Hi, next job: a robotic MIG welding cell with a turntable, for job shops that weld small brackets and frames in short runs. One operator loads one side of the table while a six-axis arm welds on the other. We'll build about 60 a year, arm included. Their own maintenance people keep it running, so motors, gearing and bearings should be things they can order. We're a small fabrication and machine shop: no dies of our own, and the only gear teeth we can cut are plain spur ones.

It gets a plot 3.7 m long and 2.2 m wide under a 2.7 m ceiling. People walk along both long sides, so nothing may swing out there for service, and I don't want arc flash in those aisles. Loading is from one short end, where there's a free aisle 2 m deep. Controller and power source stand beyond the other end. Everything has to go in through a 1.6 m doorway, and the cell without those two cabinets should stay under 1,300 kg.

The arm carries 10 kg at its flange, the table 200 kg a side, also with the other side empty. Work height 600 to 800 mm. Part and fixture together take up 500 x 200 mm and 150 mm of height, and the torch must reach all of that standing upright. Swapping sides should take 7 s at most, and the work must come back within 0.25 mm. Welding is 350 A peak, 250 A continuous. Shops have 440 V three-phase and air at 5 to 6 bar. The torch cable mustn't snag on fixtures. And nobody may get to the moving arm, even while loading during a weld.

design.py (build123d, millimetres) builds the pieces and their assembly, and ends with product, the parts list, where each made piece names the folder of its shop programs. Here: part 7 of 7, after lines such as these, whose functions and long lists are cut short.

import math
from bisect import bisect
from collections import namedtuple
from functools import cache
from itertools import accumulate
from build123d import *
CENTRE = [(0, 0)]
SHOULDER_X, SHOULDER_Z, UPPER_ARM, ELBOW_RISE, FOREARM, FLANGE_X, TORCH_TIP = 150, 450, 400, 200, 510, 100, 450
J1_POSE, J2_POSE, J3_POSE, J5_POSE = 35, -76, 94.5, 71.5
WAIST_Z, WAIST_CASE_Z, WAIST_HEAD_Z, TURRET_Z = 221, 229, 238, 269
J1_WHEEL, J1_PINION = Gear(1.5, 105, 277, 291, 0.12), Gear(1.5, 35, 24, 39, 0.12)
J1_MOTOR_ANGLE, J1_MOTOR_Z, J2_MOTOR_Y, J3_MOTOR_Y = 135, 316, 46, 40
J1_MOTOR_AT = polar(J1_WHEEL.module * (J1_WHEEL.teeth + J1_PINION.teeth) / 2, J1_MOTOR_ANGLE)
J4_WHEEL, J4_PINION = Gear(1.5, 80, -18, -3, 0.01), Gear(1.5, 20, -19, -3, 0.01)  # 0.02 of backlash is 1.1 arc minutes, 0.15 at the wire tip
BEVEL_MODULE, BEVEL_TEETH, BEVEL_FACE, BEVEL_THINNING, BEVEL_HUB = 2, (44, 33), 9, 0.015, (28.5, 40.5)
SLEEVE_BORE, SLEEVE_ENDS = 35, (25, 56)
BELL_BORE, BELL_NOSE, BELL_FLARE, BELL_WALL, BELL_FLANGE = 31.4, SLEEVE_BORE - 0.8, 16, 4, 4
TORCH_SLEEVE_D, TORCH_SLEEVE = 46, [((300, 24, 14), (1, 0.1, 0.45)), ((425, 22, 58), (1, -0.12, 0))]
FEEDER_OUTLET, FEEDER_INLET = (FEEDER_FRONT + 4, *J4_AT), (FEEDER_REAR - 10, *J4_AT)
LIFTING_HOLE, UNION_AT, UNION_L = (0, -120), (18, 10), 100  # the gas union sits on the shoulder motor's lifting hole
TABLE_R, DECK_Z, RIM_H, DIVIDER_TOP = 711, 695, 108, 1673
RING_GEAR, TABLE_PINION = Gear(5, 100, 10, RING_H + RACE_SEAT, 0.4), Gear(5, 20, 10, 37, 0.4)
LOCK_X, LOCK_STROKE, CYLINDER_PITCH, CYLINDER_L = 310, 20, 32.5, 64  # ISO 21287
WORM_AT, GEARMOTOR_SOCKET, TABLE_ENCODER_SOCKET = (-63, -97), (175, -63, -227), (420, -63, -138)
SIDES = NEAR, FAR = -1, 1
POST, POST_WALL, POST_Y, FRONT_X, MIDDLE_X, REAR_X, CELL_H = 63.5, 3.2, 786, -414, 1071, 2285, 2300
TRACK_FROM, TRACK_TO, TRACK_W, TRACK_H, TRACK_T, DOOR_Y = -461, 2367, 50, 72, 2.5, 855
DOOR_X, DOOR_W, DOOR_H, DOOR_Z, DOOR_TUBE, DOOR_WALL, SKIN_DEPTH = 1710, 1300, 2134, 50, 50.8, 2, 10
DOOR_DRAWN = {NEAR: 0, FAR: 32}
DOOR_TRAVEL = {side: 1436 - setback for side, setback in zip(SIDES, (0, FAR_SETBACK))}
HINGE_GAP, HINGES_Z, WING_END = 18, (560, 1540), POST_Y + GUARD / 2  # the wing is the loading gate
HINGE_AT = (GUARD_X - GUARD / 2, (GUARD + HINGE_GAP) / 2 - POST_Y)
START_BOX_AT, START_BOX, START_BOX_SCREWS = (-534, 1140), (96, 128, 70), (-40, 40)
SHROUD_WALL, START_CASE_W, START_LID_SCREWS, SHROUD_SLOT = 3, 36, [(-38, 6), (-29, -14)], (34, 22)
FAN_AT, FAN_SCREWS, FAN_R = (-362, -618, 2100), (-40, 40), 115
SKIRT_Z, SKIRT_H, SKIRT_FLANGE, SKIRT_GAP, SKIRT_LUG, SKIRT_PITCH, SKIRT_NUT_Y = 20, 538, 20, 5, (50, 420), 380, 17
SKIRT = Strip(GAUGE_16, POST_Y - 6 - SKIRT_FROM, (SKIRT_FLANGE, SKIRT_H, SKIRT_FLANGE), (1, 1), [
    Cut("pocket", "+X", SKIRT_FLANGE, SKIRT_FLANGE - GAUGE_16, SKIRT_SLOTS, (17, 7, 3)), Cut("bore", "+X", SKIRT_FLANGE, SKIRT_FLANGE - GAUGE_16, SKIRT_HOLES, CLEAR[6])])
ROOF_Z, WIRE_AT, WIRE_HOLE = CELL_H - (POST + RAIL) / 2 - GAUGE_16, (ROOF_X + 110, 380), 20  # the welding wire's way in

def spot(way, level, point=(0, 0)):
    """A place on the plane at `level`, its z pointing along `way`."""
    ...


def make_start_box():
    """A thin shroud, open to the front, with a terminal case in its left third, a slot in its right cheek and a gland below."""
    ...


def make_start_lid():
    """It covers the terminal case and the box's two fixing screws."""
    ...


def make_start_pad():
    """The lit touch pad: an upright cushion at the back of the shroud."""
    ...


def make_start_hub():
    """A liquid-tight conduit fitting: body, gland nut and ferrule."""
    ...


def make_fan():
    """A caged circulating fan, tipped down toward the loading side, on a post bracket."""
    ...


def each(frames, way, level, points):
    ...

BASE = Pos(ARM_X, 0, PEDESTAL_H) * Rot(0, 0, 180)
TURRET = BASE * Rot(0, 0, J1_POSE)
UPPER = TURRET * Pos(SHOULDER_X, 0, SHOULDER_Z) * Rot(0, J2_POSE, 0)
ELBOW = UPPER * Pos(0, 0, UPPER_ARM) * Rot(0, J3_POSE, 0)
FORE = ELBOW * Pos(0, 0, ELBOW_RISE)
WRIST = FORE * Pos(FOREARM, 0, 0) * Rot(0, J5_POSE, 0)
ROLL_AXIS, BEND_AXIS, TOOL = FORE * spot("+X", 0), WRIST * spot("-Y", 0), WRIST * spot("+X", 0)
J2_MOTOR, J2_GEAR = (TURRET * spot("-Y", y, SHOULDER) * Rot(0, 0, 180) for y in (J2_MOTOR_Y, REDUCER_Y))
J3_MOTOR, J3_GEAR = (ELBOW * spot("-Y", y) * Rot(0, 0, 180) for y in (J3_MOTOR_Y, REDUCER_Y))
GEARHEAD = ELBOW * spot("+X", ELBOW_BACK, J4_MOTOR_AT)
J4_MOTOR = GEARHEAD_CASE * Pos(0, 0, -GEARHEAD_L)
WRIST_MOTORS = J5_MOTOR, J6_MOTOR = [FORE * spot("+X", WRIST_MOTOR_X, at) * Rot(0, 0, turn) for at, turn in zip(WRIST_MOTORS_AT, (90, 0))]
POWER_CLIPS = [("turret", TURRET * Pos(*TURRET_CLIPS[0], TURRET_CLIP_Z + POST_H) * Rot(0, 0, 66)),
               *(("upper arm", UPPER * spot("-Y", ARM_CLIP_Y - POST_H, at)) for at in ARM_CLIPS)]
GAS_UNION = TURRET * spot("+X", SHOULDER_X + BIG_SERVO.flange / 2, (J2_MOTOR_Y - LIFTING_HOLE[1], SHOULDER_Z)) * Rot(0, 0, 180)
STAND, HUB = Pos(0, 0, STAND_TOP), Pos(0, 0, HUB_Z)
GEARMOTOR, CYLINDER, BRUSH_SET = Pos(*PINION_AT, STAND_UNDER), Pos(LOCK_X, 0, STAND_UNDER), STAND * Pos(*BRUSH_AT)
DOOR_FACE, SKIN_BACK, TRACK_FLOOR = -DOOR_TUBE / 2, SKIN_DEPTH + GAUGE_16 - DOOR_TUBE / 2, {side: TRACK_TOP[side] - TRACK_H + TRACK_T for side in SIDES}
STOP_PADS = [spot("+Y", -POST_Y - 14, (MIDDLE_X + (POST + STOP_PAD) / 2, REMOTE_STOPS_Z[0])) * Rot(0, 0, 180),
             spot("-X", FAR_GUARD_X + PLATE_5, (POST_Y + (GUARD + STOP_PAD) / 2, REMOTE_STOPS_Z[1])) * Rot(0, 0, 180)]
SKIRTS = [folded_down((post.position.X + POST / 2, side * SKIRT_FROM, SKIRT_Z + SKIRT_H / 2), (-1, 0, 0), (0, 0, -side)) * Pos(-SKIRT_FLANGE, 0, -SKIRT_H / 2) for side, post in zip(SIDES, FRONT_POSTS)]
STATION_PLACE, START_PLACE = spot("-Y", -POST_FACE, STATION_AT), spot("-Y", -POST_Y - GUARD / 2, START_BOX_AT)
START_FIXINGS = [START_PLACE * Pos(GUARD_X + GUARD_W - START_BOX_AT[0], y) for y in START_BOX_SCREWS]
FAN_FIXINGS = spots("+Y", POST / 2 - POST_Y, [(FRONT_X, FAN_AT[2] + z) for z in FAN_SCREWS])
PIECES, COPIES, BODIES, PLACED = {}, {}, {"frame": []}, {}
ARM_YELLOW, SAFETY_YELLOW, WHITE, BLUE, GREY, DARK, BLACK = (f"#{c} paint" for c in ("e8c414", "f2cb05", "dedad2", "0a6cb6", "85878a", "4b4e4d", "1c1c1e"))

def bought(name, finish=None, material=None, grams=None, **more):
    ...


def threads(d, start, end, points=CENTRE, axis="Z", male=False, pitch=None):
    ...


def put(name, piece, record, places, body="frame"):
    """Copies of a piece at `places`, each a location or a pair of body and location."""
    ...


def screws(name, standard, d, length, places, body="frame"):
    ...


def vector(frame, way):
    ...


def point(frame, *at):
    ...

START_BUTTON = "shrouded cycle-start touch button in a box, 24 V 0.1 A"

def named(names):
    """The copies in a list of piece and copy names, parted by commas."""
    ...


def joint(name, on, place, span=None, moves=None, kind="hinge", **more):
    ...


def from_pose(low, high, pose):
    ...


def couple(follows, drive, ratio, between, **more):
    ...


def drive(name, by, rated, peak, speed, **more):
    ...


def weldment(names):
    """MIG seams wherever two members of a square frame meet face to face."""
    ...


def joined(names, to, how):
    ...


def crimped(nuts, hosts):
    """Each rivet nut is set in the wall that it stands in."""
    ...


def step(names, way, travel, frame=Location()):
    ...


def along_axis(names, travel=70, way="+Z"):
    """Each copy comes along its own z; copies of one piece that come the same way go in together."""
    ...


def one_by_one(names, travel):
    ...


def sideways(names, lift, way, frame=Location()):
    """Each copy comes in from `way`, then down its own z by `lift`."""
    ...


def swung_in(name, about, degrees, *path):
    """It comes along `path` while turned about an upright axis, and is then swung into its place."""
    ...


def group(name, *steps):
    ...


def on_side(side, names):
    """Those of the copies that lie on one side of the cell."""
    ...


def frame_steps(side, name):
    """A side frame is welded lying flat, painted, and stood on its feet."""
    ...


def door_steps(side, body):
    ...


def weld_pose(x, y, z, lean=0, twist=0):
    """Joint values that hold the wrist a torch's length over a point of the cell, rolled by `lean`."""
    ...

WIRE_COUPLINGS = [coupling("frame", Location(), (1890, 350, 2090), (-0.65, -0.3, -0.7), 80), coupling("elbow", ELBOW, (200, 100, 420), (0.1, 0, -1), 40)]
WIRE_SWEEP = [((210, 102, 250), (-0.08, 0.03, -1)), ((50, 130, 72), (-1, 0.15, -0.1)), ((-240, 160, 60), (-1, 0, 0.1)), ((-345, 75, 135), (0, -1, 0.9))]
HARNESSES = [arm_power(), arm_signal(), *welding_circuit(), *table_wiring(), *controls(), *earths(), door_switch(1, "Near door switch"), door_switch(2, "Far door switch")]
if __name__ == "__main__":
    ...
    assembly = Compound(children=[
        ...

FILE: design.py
        *put("Start box", make_start_box(), bought(START_BUTTON, "#2e1b19 paint", "aluminium", 480, threads=threads(4, START_BOX[2] - 2, START_BOX[2] - 12, START_LID_SCREWS)), START_PLACE),  # Start box
        *put("Start pad", make_start_pad(), bought(START_BUTTON, "#4a2408 plastic", "PC", 70), START_PLACE),  # Start pad
        *put("Start hub", make_start_hub(), bought(START_BUTTON, "zinc steel", "steel", 130), START_PLACE),  # Start hub
        *put("Start lid", make_start_lid(), bought("terminal lid of the cycle-start box", "#b3a59e paint", "aluminium", 20), START_PLACE),  # Start lid
        *screws("Start lid screw", "ISO7380", 4, 10, each(START_PLACE, "+Z", START_BOX[2], START_LID_SCREWS)),  # Start lid screw
        *screws("Start box screw", "ISO4762", 5, 12, each(START_FIXINGS, "+Z", SHROUD_WALL, CENTRE)),  # Start box screw
        *put("Fan", make_fan(), bought("caged 9 inch work fan with bracket, 120 V 45 W", BLACK, "steel", 2400), Pos(*FAN_AT)),  # Fan
        *screws("Fan screw", "ISO7380", 6, 16, each(FAN_FIXINGS, "+Z", 4, CENTRE)),  # Fan screw
    ])

    order = [
        group("stand", step("Stand top", "+Z", 50), step("Stand front", "-Y", 50), step("Stand back", "+Y", 50), *along_axis("Stand end"), step("Stand foot", "-Z", 50), step("Stop block", "+Z", 50),
              step("Skirt lug-1", "-Y", 50), step("Skirt lug-2", "+Y", 50), *along_axis("Gear guard floor, Gear guard"), step("Pinion guard", "+Z", 60), step("Lock guide", "+Z", 70),
              *along_axis("Buffer, Grommet, Grease nipple-4, Grease nipple-5", 20), step("Station sensor", "-Z", 60), *along_axis("Sensor nut-1, Sensor nut-2"),
              *sideways("Sensor nut-3", 60, "-X"), *sideways("Sensor nut-4", 60, "+X"),
              step("Slewing inner race, Slewing outer race", "+Z", 80), *along_axis("Inner race screw"),
              group("table drive", step("Gearmotor case, Gearmotor output, Gearmotor rotor", "-Z", 50), *along_axis("Table pinion, Table set screw")), step("@table drive", "-Z", 250),
              *({"put": [copy], "path": [[0, 0, -26], [0, 120 * side, 0], [150, 0, 0]]} for copy, side in zip(COPIES["Gearmotor screw"], (1, 1, -1, -1))),
              group("lock", step("Lock cylinder, Lock rod", "-Z", 50), step("Lock pin", "+Z", 30)), step("@lock", "-Z", 120), *along_axis("Cylinder screw"),
              group("brush", *along_axis("Brush holder, Brush spring, Brush, Brush screw", 110)), step("@brush", "-Z", 250), *along_axis("Holder screw"),
              *along_axis("Service box, Service box screw, Lock valve, Dump valve, Return clip, Valve screw, Return clip screw", 110)),
        step("@stand", "+Z", 100),
        group("table frame", step("Hub plate", "+Z", 50), step("Rib", "+Z", 50), step("Hoop half-1", "+Z", 130), step("Hoop half-2", "+Z", 130), step("Stop dog", "-Z", 50), step("Divider spigot", "+Z", 50),
              step("Lock bush, Slip ring", "-Z", 50), *along_axis("Slip ring screw, Rib rivet nut")),
        step("@table frame", "+Z", 100), *along_axis("Outer race screw", 100),
        group("inner deck", step("Deck half-1", "+Z", 20), step("Fixture pad-1, Fixture pad-2, Fixture pad-3", "+Z", 20)), step("@inner deck", "+Z", 50),
        group("outer deck", step("Deck half-2", "+Z", 20), step("Fixture pad-4, Fixture pad-5, Fixture pad-6", "+Z", 20)), step("@outer deck", "+Z", 50),
        step("Rim half-1", "+X", 100), step("Rim half-2", "-X", 100), *along_axis("Deck screw, Rim screw", 20),
        group("divider", *(step(name, "+X", 60) for name in ("Divider sill", "Divider post", "Divider mullion", "Divider top rail")), step("Divider sheet", "+X", 60)),
        step("@divider", "+Z", 170), *along_axis("Divider washer, Divider screw", 25),

        *along_axis("Pedestal foot, Pedestal column, Pedestal top, Tie bridge-9, Tie bridge-10, Base dowel, Earth screw-2"),
        group("base", *along_axis("Arm base, Waist stop post, Base side screw, Rating plate")),
        group("waist", step("Turret", "+Z", 50), *along_axis("Waist dog, Waist dog sleeve, Stop pin-1, Stop pin-2"), step("Cable pipe", "+Z", 260), step("J1 reducer seal", "-Z", 30),
              step("J1 reducer case, J1 reducer output, J1 centre gear", "-Z", 100), *along_axis("J1 case screw"),
              step("Pipe seal", "-Z", 30), step("@base", "-Z", 50), *along_axis("J1 output screw", 240)),
        step("@waist", "+Z", 50), *sideways("Base screw-1, Base screw-2", 50, "-Y", BASE), *sideways("Base screw-3, Base screw-4", 50, "+Y", BASE),

        *along_axis("Clip post-1, Clip post-2, Motor clip, Clip screw-3, Grease nipple-1, Grease plug-1, Grease plug-2, Grease plug-3", 260),
        *along_axis("Main motor seal", 260, "-Z"), *along_axis("J2 reducer seal"),
        group("waist motor", step("Main motor stator-1, Main motor rotor-1, Main motor encoder-1", "+Z", 50), *along_axis("Waist pinion, Waist set screw")), step("@waist motor", "+Z", 280),
        step("J2 reducer case, J2 reducer output, J2 reducer input", "-Y", 80, TURRET), *along_axis("J2 case screw"),
        step("Main motor stator-2, Main motor rotor-2, Shoulder motor encoder", "+Y", 80, TURRET), *along_axis("Main motor screw", 200),
        group("upper arm", step("Upper arm", "-Y", 80, TURRET), *along_axis("Stop pin-3, Stop pin-4, Stop sleeve")),
        step("@upper arm", "-Y", 80, TURRET), *along_axis("J2 output washer, J2 output screw", 100),
        group("wrist", step("Wrist housing", "+X", 50, WRIST), step("Twist bearing outer ring, Twist bearing inner ring", "+X", 30, WRIST), *along_axis("Bearing retainer, Retainer screw, Tool flange"),
              step("Spindle bevel", "-X", 130, WRIST), *along_axis("Spindle screw", 110)),
        group("trunnion", step("Trunnion", "+Y", 30, WRIST), *(step(f"Cross bearing cup-{k}, Cross bearing needles-{k}", way, 20, WRIST) for k, way in ((1, "+Y"), (2, "-Y")))),
        *(group(f"pinion {k}", step(f"Hypoid pinion-{k}", "+X", 30, FORE), *(step(f"Pinion bearing outer ring-{i}, Pinion bearing inner ring-{i}", "+X", 50, FORE) for i in (2 * k - 1, 2 * k)),
                *along_axis(f"Pinion nut-{k}")) for k in (1, 2)),
        group("wrist motors", step("Motor carrier", "+X", 30, FORE), *along_axis("Carrier dowel, Pinion shim"), step("Pinion seal", "-X", 30, FORE), step("@pinion 1", "+X", 50, FORE), step("@pinion 2", "+X", 50, FORE),
              *along_axis("Carrier gasket, Pinion plate, Pinion plate screw"),
              *(step(f"Wrist motor stator-{k}, Wrist motor rotor-{k}, Wrist motor encoder-{k}", "-X", 130, FORE) for k in (1, 2)), *along_axis("Wrist motor screw", 120)),
        group("cross shaft", step("Cross shaft", "-Y", 30, WRIST), step("Hypoid wheel-2", "+Y", 80, WRIST), *along_axis("Cross wheel pin, Cross wheel screw"), step("Thrust collar-2", "+Y", 80, WRIST)),
        group("bevel cover", step("Bevel cover", "-X", 30, WRIST), step("Sleeve seal", "+X", 30, WRIST), *along_axis("Grease plug-9, Grease plug-10")),
        group("forearm", step("Forearm", "+X", 50, FORE), step("Roll shaft", "-X", 30, FORE), *along_axis("Forearm screw", 130),
              step("Bend bearing outer ring, Bend bearing inner ring", "-Y", 60, FORE), *along_axis("Bend ring, Bend ring screw, Grease plug-7, Grease plug-8"),
              step("@trunnion", "+Y", 50, FORE), step("@wrist", "+Y", 130, FORE), *along_axis("Wheel spacer, Hypoid wheel-1, Trunnion pin, Trunnion screw"),
              step("@wrist motors", "-Y", 60, FORE), *along_axis("Carrier screw, Bay bush"),
              step("Thrust collar-1", "+Y", 40, FORE), step("Cross bevel", "-X", 110, WRIST), step("@cross shaft", "-Y", 90, FORE), *along_axis("Bevel washer, Bevel screw"),
              step("@bevel cover", "+Y", 110, WRIST), *along_axis("Bevel cover side screw, Bevel cover screw"), step("Spindle sleeve", "-X", 110, WRIST),
              step("Bell mouth", "-X", 110, WRIST), *along_axis("Bell mouth screw")),
        group("gearhead", step("Gearhead case, Gearhead output, Gearhead input", "-X", 50, FORE), *along_axis("Roll pinion, Roll set screw")),
        group("elbow cover", step("Elbow cover", "+X", 30, FORE), step("Rear roll seal", "-X", 30, FORE), *along_axis("Grease nipple-6")),
        group("elbow", step("Elbow housing", "+X", 50, FORE), *along_axis("Stop pin-5, Stop pin-6, Elbow dowel"),
              step("Roll bearing outer ring-2, Roll bearing inner ring-2", "+X", 40, FORE), step("Front roll seal", "+X", 30, FORE), step("@forearm", "+X", 120, FORE),
              step("Roll bearing outer ring-1, Roll bearing inner ring-1", "-X", 60, FORE), step("Preload ring", "-X", 60, FORE), step("Roll wheel", "-X", 60, FORE), *along_axis("Roll wheel screw"),
              step("@elbow cover", "-X", 60, FORE), *along_axis("Elbow cover screw"), step("@gearhead", "-X", 50, FORE), *along_axis("Mesh screw, Gearhead screw"),
              step("J4 motor stator, J4 motor rotor, J4 motor encoder", "-X", 50, FORE), *along_axis("J4 motor screw", 130),
              *along_axis("Grease plug-4, Grease plug-5, Grease plug-6, Grease plug-11, J3 reducer seal"), *along_axis("J3 motor seal", way="-Z"),
              step("J3 reducer case, J3 reducer output, J3 reducer input", "-Y", 80, FORE), *along_axis("J3 case screw"),
              step("J3 motor stator, J3 motor rotor, J3 motor encoder", "+Y", 80, FORE), *along_axis("J3 motor screw", 130)),
        {"put": ["@elbow"], "path": [vector(TURRET, (0, 35, 0)), [0, 0, 700]]}, *along_axis("J3 output washer, J3 output screw", 100), *along_axis("Hub cover, Hub cover screw, Grease nipple-2, Grease nipple-3", 30),
        *along_axis("Tool dowel, Torch adapter, Adapter screw"), step("Torch mount, Torch neck, Torch nozzle", "-Z", 50), *one_by_one("Torch screw", 170),
        *along_axis("Feeder insulator"), step("Feeder, Feeder door, Feeder motor", "-X", 130, FORE), *along_axis("Feeder screw", 140),
        *sideways("Gas union, Union screw", 15, "+Y", TURRET), *sideways("Power clip-1, Signal clip", 20, "-Y", POWER_CLIPS[0][1]),
        *along_axis(", ".join([*COPIES["Clip post"][2:], "Bundle clip-2, Bundle clip-3", *COPIES["Power clip"][1:], "Twin clip, Lead post, Lead clip"]), 45),
        # The looms are made up on the connector plate at the bench, and drawn up through the cable pipe as the plate goes in; plate and clips are screwed down after that
        group("connector plate", step("Connector plate", "+X", 30), step("Cable mast", "-X", 30), *along_axis("Base socket, Battery case, Socket screw, Board standoff, Backup board, Board screw, Mast rivet nut, Bundle clip-1, Clip screw-1")),
        step("@connector plate", "+X", 220), *along_axis("Connector plate screw"),
        *sideways("Long clip screw-1", 20, "-Y", POWER_CLIPS[0][1]), *along_axis(", ".join(["Clip screw-2, Clip screw-4", *COPIES["Long clip screw"][1:]]), 45),

        *frame_steps(NEAR, "Near"), *frame_steps(FAR, "Far"),
        group("rear wall", *(step(names, "+X", 50) for names in ("Rear wall-1", "Rear wall-2")), step("Cross rail-1, Cross rail-2", "-X", 80), step("Rear stud", "-X", 80), *along_axis(", ".join(COPIES["Rail rivet nut"][:8]))),
        step("@rear wall", "+X", 100),
        group("roof", *(step(names, "+Z", 50) for names in ("Roof", "Cross rail-3, Cross rail-4", "Roof leg", "Cross tray")), *along_axis(", ".join(COPIES["Rail rivet nut"][8:16]))),
        group("tie", step("Cross tie", "+Z", 50), *along_axis(", ".join(COPIES["Rail rivet nut"][16:]))),
        step("@roof", "+Z", 300), step("@tie", "+Z", 80), *along_axis("Cleat screw", 25), {"put": COPIES["Tray tie"], "in_place": "tied"},
        *one_by_one("Post rivet nut", 200), *along_axis("Frame rivet nut, Stud rivet nut, Stud screw, Roof grommet"), *along_axis("Post grommet, Door switch-1, Door switch-2, " + ", ".join(COPIES["Door switch screw"][:4]), 20),
        *(swung_in(skirt, place * Pos(SKIRT_FLANGE, SKIRT.width / 2), -45 * side, [-600, 0, 0]) for side, skirt, place in zip(SIDES, COPIES["Skirt"], SKIRTS)), *one_by_one("Skirt screw", 200), *along_axis("Scanner, Scanner screw", 30),
        *along_axis("Chain, Chain screw, Roller foot, Earth screw-1, Earth screw-3"), *one_by_one("Guide roller", 70), step("Far track bracket", "+Y", 130),
        *(group(f"{name} track", step(f"{name} track", "+Z", 80), step(f"Track stop-{k}", "-X", 300), *along_axis(on_side(side, f"Track stop screw-{k}, Track rivet nut"), 30))
          for side, name, k in zip(SIDES, ("Near", "Far"), (3, 4))),
        step("@Near track", "-Y", 80), step("@Far track", "+Y", 80),
        step("Track bracket", "-Y", 130), *along_axis("Track spacer, Track strap, Strap screw, Long strap screw, Bracket screw", 30), *along_axis("Spacer screw"),
        *door_steps(NEAR, "near door"), *door_steps(FAR, "far door"), step("Track stop-1, Track stop-2", "+X", 130), *sideways("Track stop screw-1, Track stop screw-2", 25, "+X"), *along_axis("Tie mount, Door hook", 30),
        group("near guard", *(step(name, "+Y", 60) for name in ("Guard post-1", "Guard foot-1", "Guard rail-1, Guard rail-2", "Guard stile-1", "Guard stub-1, Guard stub-2", "Guard tab-1, Guard tab-2", "Near mesh", "Hinge pin half, Gate stop", "Guard tie bridge-4"))),
        step("@near guard", "-Y", 100),
        group("far guard", *(step(name, "+Y", 130) for name in ("Guard post-2", "Guard foot-2", "Guard rail-3, Guard rail-4, Guard rail-5", "Guard stile-2", "Guard stub-3, Guard stub-4", "Guard tab-3, Guard tab-4", "Gap strip", "Switch pad, Guard stop pad", on_side(FAR, "Guard tie bridge"), "Far mesh"))),
        step("@far guard", "+Y", 100), *sideways(", ".join(COPIES["Guard tab screw"][:4]), 25, "-Y"), *sideways(", ".join(COPIES["Guard tab screw"][4:]), 25, "+Y"),
        *along_axis("Guard rivet nut, Work light, Work light screw, Gate catch, Door switch-3, Door switch screw-5, Door switch screw-6"),
        *({"put": named(f"Remote stop-{k}, Remote stop head-{k}"), "path": [vector(pad, (0, 0, 70)), [-400, 0, 0]]} for k, pad in enumerate(STOP_PADS, 1)), *along_axis("Remote stop screw"),
        group("wing", *(step(name, "+X", 60) for name in ("Wing mullion", "Wing rail", "Wing stile")), step("Wing mesh", "-X", 60), step("Hinge socket half", "-Y", 30),
              *along_axis("Gate actuator pad, Switch actuator-3, Actuator screw-5, Actuator screw-6")),
        swung_in("@wing", Pos(*HINGE_AT), 20, [0, 0, 40], [-200, 0, 0]),
        *along_axis("Station box, Station screw", 90), step("Start box, Start pad, Start hub", "-Y", 90), *along_axis("Start box screw, Start lid, Start lid screw", 90), step("Fan", "+Y", 50), *along_axis("Fan screw", 18),
        group("station lid", step("Station lid", "-Y", 30), *(step(names, "+Y", 60) for names in ("Stop button, Stop button head", "Selector, Selector knob", "Reset button, Reset button head")),
              *along_axis("Stop legend, Legend, Operator ring")),
        step("@station lid", "-Y", 70), *along_axis("Station lid screw, Cheek cover, Cheek screw", 30), *sideways("Hatch, Hatch screw", 150, "+X"),
    ]

    product = {
        "name": "Robotic arc welding cell with two-station turntable",
        "yearly": 60,
        "pieces": PIECES,
        "bodies": BODIES,
        # Bearings, seals and dowels are tight by their fits' tolerances, and are drawn at their nominal sizes; shoulders hold the ball bearings both ways
        "joins": [
            *weldment("Stand top, Stand front, Stand back, Stand end, Stand foot, Skirt lug"), *joined("Stop block, Gear guard floor, Gear guard, Pinion guard", "Stand top-1", "weld"),
            *joined("Rib, Stop dog", "Hub plate-1", "weld"), *joined("Rib-7, Rib-8, Rib-1, Rib-2, Rib-3, Hoop half-2", "Hoop half-1", "weld"), *joined("Rib-3, Rib-4, Rib-5, Rib-6, Rib-7", "Hoop half-2", "weld"),
            *joined("Fixture pad-1, Fixture pad-2, Fixture pad-3", "Deck half-1", "weld"), *joined("Fixture pad-4, Fixture pad-5, Fixture pad-6", "Deck half-2", "weld"),
            *weldment("Divider sill, Divider top rail, Divider post, Divider mullion, Divider sheet"), *joined("Divider spigot-1", "Rib-7", "weld"), *joined("Divider spigot-2", "Rib-3", "weld"),
            *weldment("Pedestal foot, Pedestal column, Pedestal top, Tie bridge"), *weldment("Connector plate, Cable mast"),
            *weldment("Front foot, Door foot, Rear foot, Front post, Near door post, Far door post, Rear post, Foot gusset, Near header, Far header, Head gusset, Wall rail, Wall stud, Side wall, "
                      "Rail cleat, Tray leg, Long tray, Short tray, Tie bridge"), *weldment("Front post, Near door post, Far door post, Lock pad, Door guide, Jamb strip, Stop pad"),
            *joined("Scanner bracket", "Near header-1", "weld"),
            *weldment("Cross rail, Rear wall, Rear stud, Roof leg, Cross tray"), *joined("Cross rail-3, Cross rail-4", "Roof-1", "weld"),
            *weldment("Handle stile, Far handle stile, Switch stile, Far trailing stile, Door head, Door sill, Door skin, Far door skin, Door hanger, Striker, Pendant sleeve, Lap strip"),
            *weldment("Handle stile, Far handle stile, Actuator pad"),
            *weldment("Guard foot, Guard post, Guard rail, Guard stile, Guard stub, Guard tab, Near mesh, Far mesh, Gap strip, Switch pad, Guard stop pad, Guard tie bridge, Hinge pin half, Gate stop"),
            *weldment("Wing stile, Wing rail, Wing mullion, Wing mesh, Hinge socket half, Gate actuator pad"),
            *joined("Lock guide", "Stand top-1", "press"), *joined("Lock bush", "Hub plate-1", "press"), *joined("Base dowel", "Pedestal top-1", "press"),
            *joined("Grommet-1, Grommet-2, Grommet-3", "Stand front-1", "snap"), *joined("Grommet-4", "Stand back-1", "snap"), *joined("Roof grommet", "Roof-1", "snap"),
            *joined("Post grommet", "Near header-1", "snap"),
            *crimped("Rib rivet nut", "Rib"), *crimped("Mast rivet nut", "Cable mast"), *crimped("Track rivet nut", "Near track, Far track"), *crimped("Handle rivet nut", "Handle stile, Far handle stile"),
            *crimped("Frame rivet nut, Post rivet nut", "Front post, Near door post, Far door post, Near header, Far header"), *crimped("Guard rivet nut", "Guard post, Guard stile"),
            *crimped("Rail rivet nut", "Cross rail, Cross tie"), *crimped("Stud rivet nut", "Wall stud"),
            *joined("Cable pipe", "Turret-1", "press"), *joined("Pipe seal", "J1 reducer output-1", "press"), *joined("Tool dowel", "Tool flange-1", "press"),
            *joined("Roll bearing inner ring", "Roll shaft-1", "press"), *joined("Cross bearing cup, Trunnion pin", "Trunnion-1", "press"),
            *joined("Cross wheel pin", "Cross shaft-1", "press"), *joined("Bay bush", "Forearm-1", "press"),
            *joined("Front roll seal, Roll bearing outer ring", "Elbow housing-1", "press"), *joined("Rear roll seal", "Elbow cover-1", "press"),
            *joined("Pinion seal, Carrier dowel", "Motor carrier-1", "press"), *joined("Sleeve seal", "Bevel cover-1", "press"), *joined("Spindle sleeve", "Tool flange-1", "press"),
            *joined("Cross bevel", "Cross shaft-1", "press"), *joined("Waist stop post", "Arm base-1", "press"), *joined("Stop pin-1, Stop pin-2", "Turret-1", "press"), *joined("Waist dog", "Turret-1", "glue"),
            *joined("Stop pin-3, Stop pin-4", "Upper arm-1", "press"), *joined("Stop pin-5, Stop pin-6, Elbow dowel", "Elbow housing-1", "press"),
            *joined("Stop sleeve-1", "Stop pin-3", "press"), *joined("Stop sleeve-2", "Stop pin-4", "press"), *joined("Waist dog sleeve", "Waist dog-1", "press"),
            *joined("Tie mount, Door hook", "Door skin-1", "glue"), *joined("Rating plate", "Arm base-1", "glue"), *joined("Tray tie", "Long tray-1", "tie"),
        ],
        # The ranges are the controller's, and the stop pins of J1 to J3 stand just beyond them; buttons, fan, rollers and trolley wheels are drawn fixed
        "joints": [
            joint("J1", "frame", BASE * Pos(0, 0, TURRET_Z), from_pose(-170, 170, J1_POSE), "turret"),
            joint("J2", "turret", UPPER * spot("+Y", 0), from_pose(-90, 160, J2_POSE), "upper arm"),
            # J3 is counted from the upper arm, on which forearm and feeder close at its two ends; it doesn't fold over backwards
            joint("J3", "upper arm", ELBOW * spot("+Y", 0), from_pose(-135, 97, J3_POSE), "elbow"),
            joint("J4", "elbow", ROLL_AXIS, [-190, 190], "forearm"),
            joint("J5", "forearm", WRIST * spot("+Y", 0), from_pose(-140, 140, J5_POSE), "wrist"),
            joint("J6", "wrist", TOOL * Pos(0, 0, FLANGE_X), [-270, 270], "flange"),
            joint("J1 centre gear", "turret", BASE * Pos(0, 0, TURRET_Z)),
            joint("J1 rotor", "turret", TURRET * Pos(*J1_MOTOR_AT, J1_MOTOR_Z)),
            joint("J2 rotor", "turret", J2_MOTOR),
            joint("J3 rotor", "elbow", J3_MOTOR),
            joint("J4 pinion", "elbow", GEARHEAD),
            joint("J4 rotor", "elbow", J4_MOTOR),
            joint("J5 rotor", "forearm", J5_MOTOR),
            joint("cross shaft", "wrist", BEND_AXIS),
            joint("J6 rotor", "forearm", J6_MOTOR),
            joint("lock", "frame", CYLINDER, [-LOCK_STROKE, 0], kind="slide"),
            joint("table", "frame", STAND, [0, 180], after={"lock": -LOCK_STROKE}),
            joint("table pinion", "frame", GEARMOTOR),
            joint("table rotor", "frame", GEARMOTOR * spot("+X", 0, WORM_AT)),
            *(joint(door, "frame", spot("-X", DOOR_X, (side * DOOR_Y, TRACK_FLOOR[side])), from_pose(0, DOOR_TRAVEL[side], DOOR_DRAWN[side]), kind="slide") for side, door in ((NEAR, "near door"), (FAR, "far door"))),
            joint("wing", "frame", Pos(*HINGE_AT, HINGES_Z[0]), [0, 90], lifts_off=True, holds_by="hand"),  # shut, it is held by the catch's magnet and its switch's bolt
        ],
        "stops": [{"joint": name, "at": at, "between": named(between)} for name, at, between in (
            ("table", 0, "Stop dog, Buffer-1"), ("table", 180, "Stop dog, Buffer-2"), ("lock", 0, "Lock rod, Lock cylinder"), ("lock", -LOCK_STROKE, "Lock rod, Lock cylinder"),
            ("near door", 0, "Trolley-2, Track stop-1"), ("near door", DOOR_TRAVEL[NEAR], "Trolley-1, Track stop-3"),
            ("far door", -DOOR_DRAWN[FAR], "Trolley-3, Track stop-2"), ("far door", DOOR_TRAVEL[FAR] - DOOR_DRAWN[FAR], "Trolley-4, Track stop-4"),
            ("wing", 0, "Wing stile-2, Gate catch"), ("wing", 90, "Wing rail-2, Gate stop"))],
        "couples": [
            couple("J1 centre gear", "J1", 40, "J1 centre gear, J1 reducer case", unit=True),
            couple("J1 rotor", "J1 centre gear", -J1_WHEEL.teeth / J1_PINION.teeth, "Waist pinion, J1 centre gear"),
            couple("J2 rotor", "J2", -126, "J2 reducer input, J2 reducer output", unit=True),
            couple("J3 rotor", "J3", 108, "J3 reducer input, J3 reducer output", unit=True),
            couple("J4 pinion", "J4", -J4_WHEEL.teeth / J4_PINION.teeth, "Roll pinion, Roll wheel"),
            couple("J4 rotor", "J4 pinion", 15, "Gearhead input, Gearhead output", unit=True),
            # The hypoid sets are bought as lapped pairs, and their teeth aren't drawn; the J6 rotor also turns with J5
            couple("J5 rotor", "J5", 60, "Hypoid pinion-1, Hypoid wheel-1", unit=True),
            couple("cross shaft", "J6", -BEVEL_TEETH[1] / BEVEL_TEETH[0], "Cross bevel, Spindle bevel"),
            couple("J6 rotor", "cross shaft", 60, "Hypoid pinion-2, Hypoid wheel-2", unit=True),
            couple("table pinion", "table", -RING_GEAR.teeth / TABLE_PINION.teeth, "Table pinion, Slewing outer race"),
            couple("table rotor", "table pinion", 30, "Gearmotor rotor, Gearmotor output", unit=True),
        ],
        "drives": [
            drive("J1", "Main motor stator-1, Main motor rotor-1", 385, 1000, 210),
            drive("J2", "Main motor stator-2, Main motor rotor-2", 400, 1020, 190),
            drive("J3", "J3 motor stator, J3 motor rotor", 170, 510, 210),
            drive("J4", "J4 motor stator, J4 motor rotor", 32, 95, 400),
            drive("J5", "Wrist motor stator-1, Wrist motor rotor-1", 22, 60, 400),
            drive("J6", "Wrist motor stator-2, Wrist motor rotor-2", 15, 42, 600, **{"with": "J5"}),
            drive("table", "Gearmotor case, Gearmotor rotor", 250, 500, 56),
            drive("lock", "Lock cylinder, Lock rod", 340, 400, 100, brake=False),
        ],
        "tools": [{"on": "Tool flange-1", "at": point(TOOL, 0, 0, FLANGE_X), "payload_kg": 10}],
        "carries": [{"on": [half], "newtons": 2000} for half in COPIES["Deck half"]],
        # The dowel holes of these pairs are reamed through both pieces while they are screwed together
        "tolerances": {"together": [["Elbow housing", "Elbow cover"], ["Forearm", "Motor carrier"]]},
        "harnesses": HARNESSES,
        # The conduit that brings the welding wire from its drum, through the roof and down to the feeder; it slides in the roof's grommet
        "cables": [{"d": 12, "finish": "#5f7a2a plastic", "through": [
            ["frame", [TRACK_TO, WIRE_AT[1], CELL_H + 80], [-1, 0, 0]], ["frame", [WIRE_AT[0] + 140, WIRE_AT[1], CELL_H + 80], [-1, 0, 0]],
            ["frame", [*WIRE_AT, ROOF_Z], [0, 0, -1]], *(ends[0] for ends in WIRE_COUPLINGS),
            *(["elbow", point(ELBOW, *at), vector(ELBOW, way)] for at, way in (*WIRE_SWEEP, (FEEDER_INLET, (1, 0, 0))))]},
            *({"d": 22, "finish": "black plastic", "through": ends} for ends in WIRE_COUPLINGS),
            # The torch cable's padded spatter sleeve lies loose on it, from inside the forearm to the bell mouth
            {"d": TORCH_SLEEVE_D, "finish": "black rubber", "through": [
                *(["forearm", point(FORE, *at), vector(FORE, way)] for at, way in TORCH_SLEEVE),
                ["wrist", point(WRIST, SLEEVE_ENDS[0] - BELL_FLARE - 2, 0, 0), vector(WRIST, (1, 0, 0))]]}],
        "order": order,
        "show": [
            {"move": weld_pose(480, -220, DECK_Z + 160), "seconds": 1.4},
            {"move": weld_pose(450, -180, DECK_Z + 10, 15, -60), "seconds": 0.6},
            {"move": weld_pose(450, 180, DECK_Z + 10, -15, 60), "seconds": 1.6, "steady": True},
            {"move": weld_pose(620, 0, DECK_Z + 220), "seconds": 0.5},
            {"move": {**{f"J{k}": 0 for k in range(1, 7)}, "lock": -LOCK_STROKE}, "seconds": 1},
            {"move": {"table": 180}, "seconds": 4},
            {"move": {"lock": 0}, "seconds": 0.3},
            {"move": {"near door": DOOR_TRAVEL[NEAR] - DOOR_DRAWN[NEAR], "far door": DOOR_TRAVEL[FAR] - DOOR_DRAWN[FAR]}, "seconds": 1.2},
        ],
        "stands": False,
        "mounted": named("Stand foot, Pedestal foot, Front foot, Door foot, Roller foot, Rear foot, Guard foot"),
        # The mass is an estimate for the cell without its controller and power source.
        "spec": {"grams": 994000, "volts": 440,
                 "flows": [{"of": "argon", "bar": 3, "bore": 3, **{mouth: point(GAS_UNION, UNION_AT[0], side * (UNION_L / 2 - 3), UNION_AT[1]) for mouth, side in (("in", 1), ("out", -1))}}]},
    }
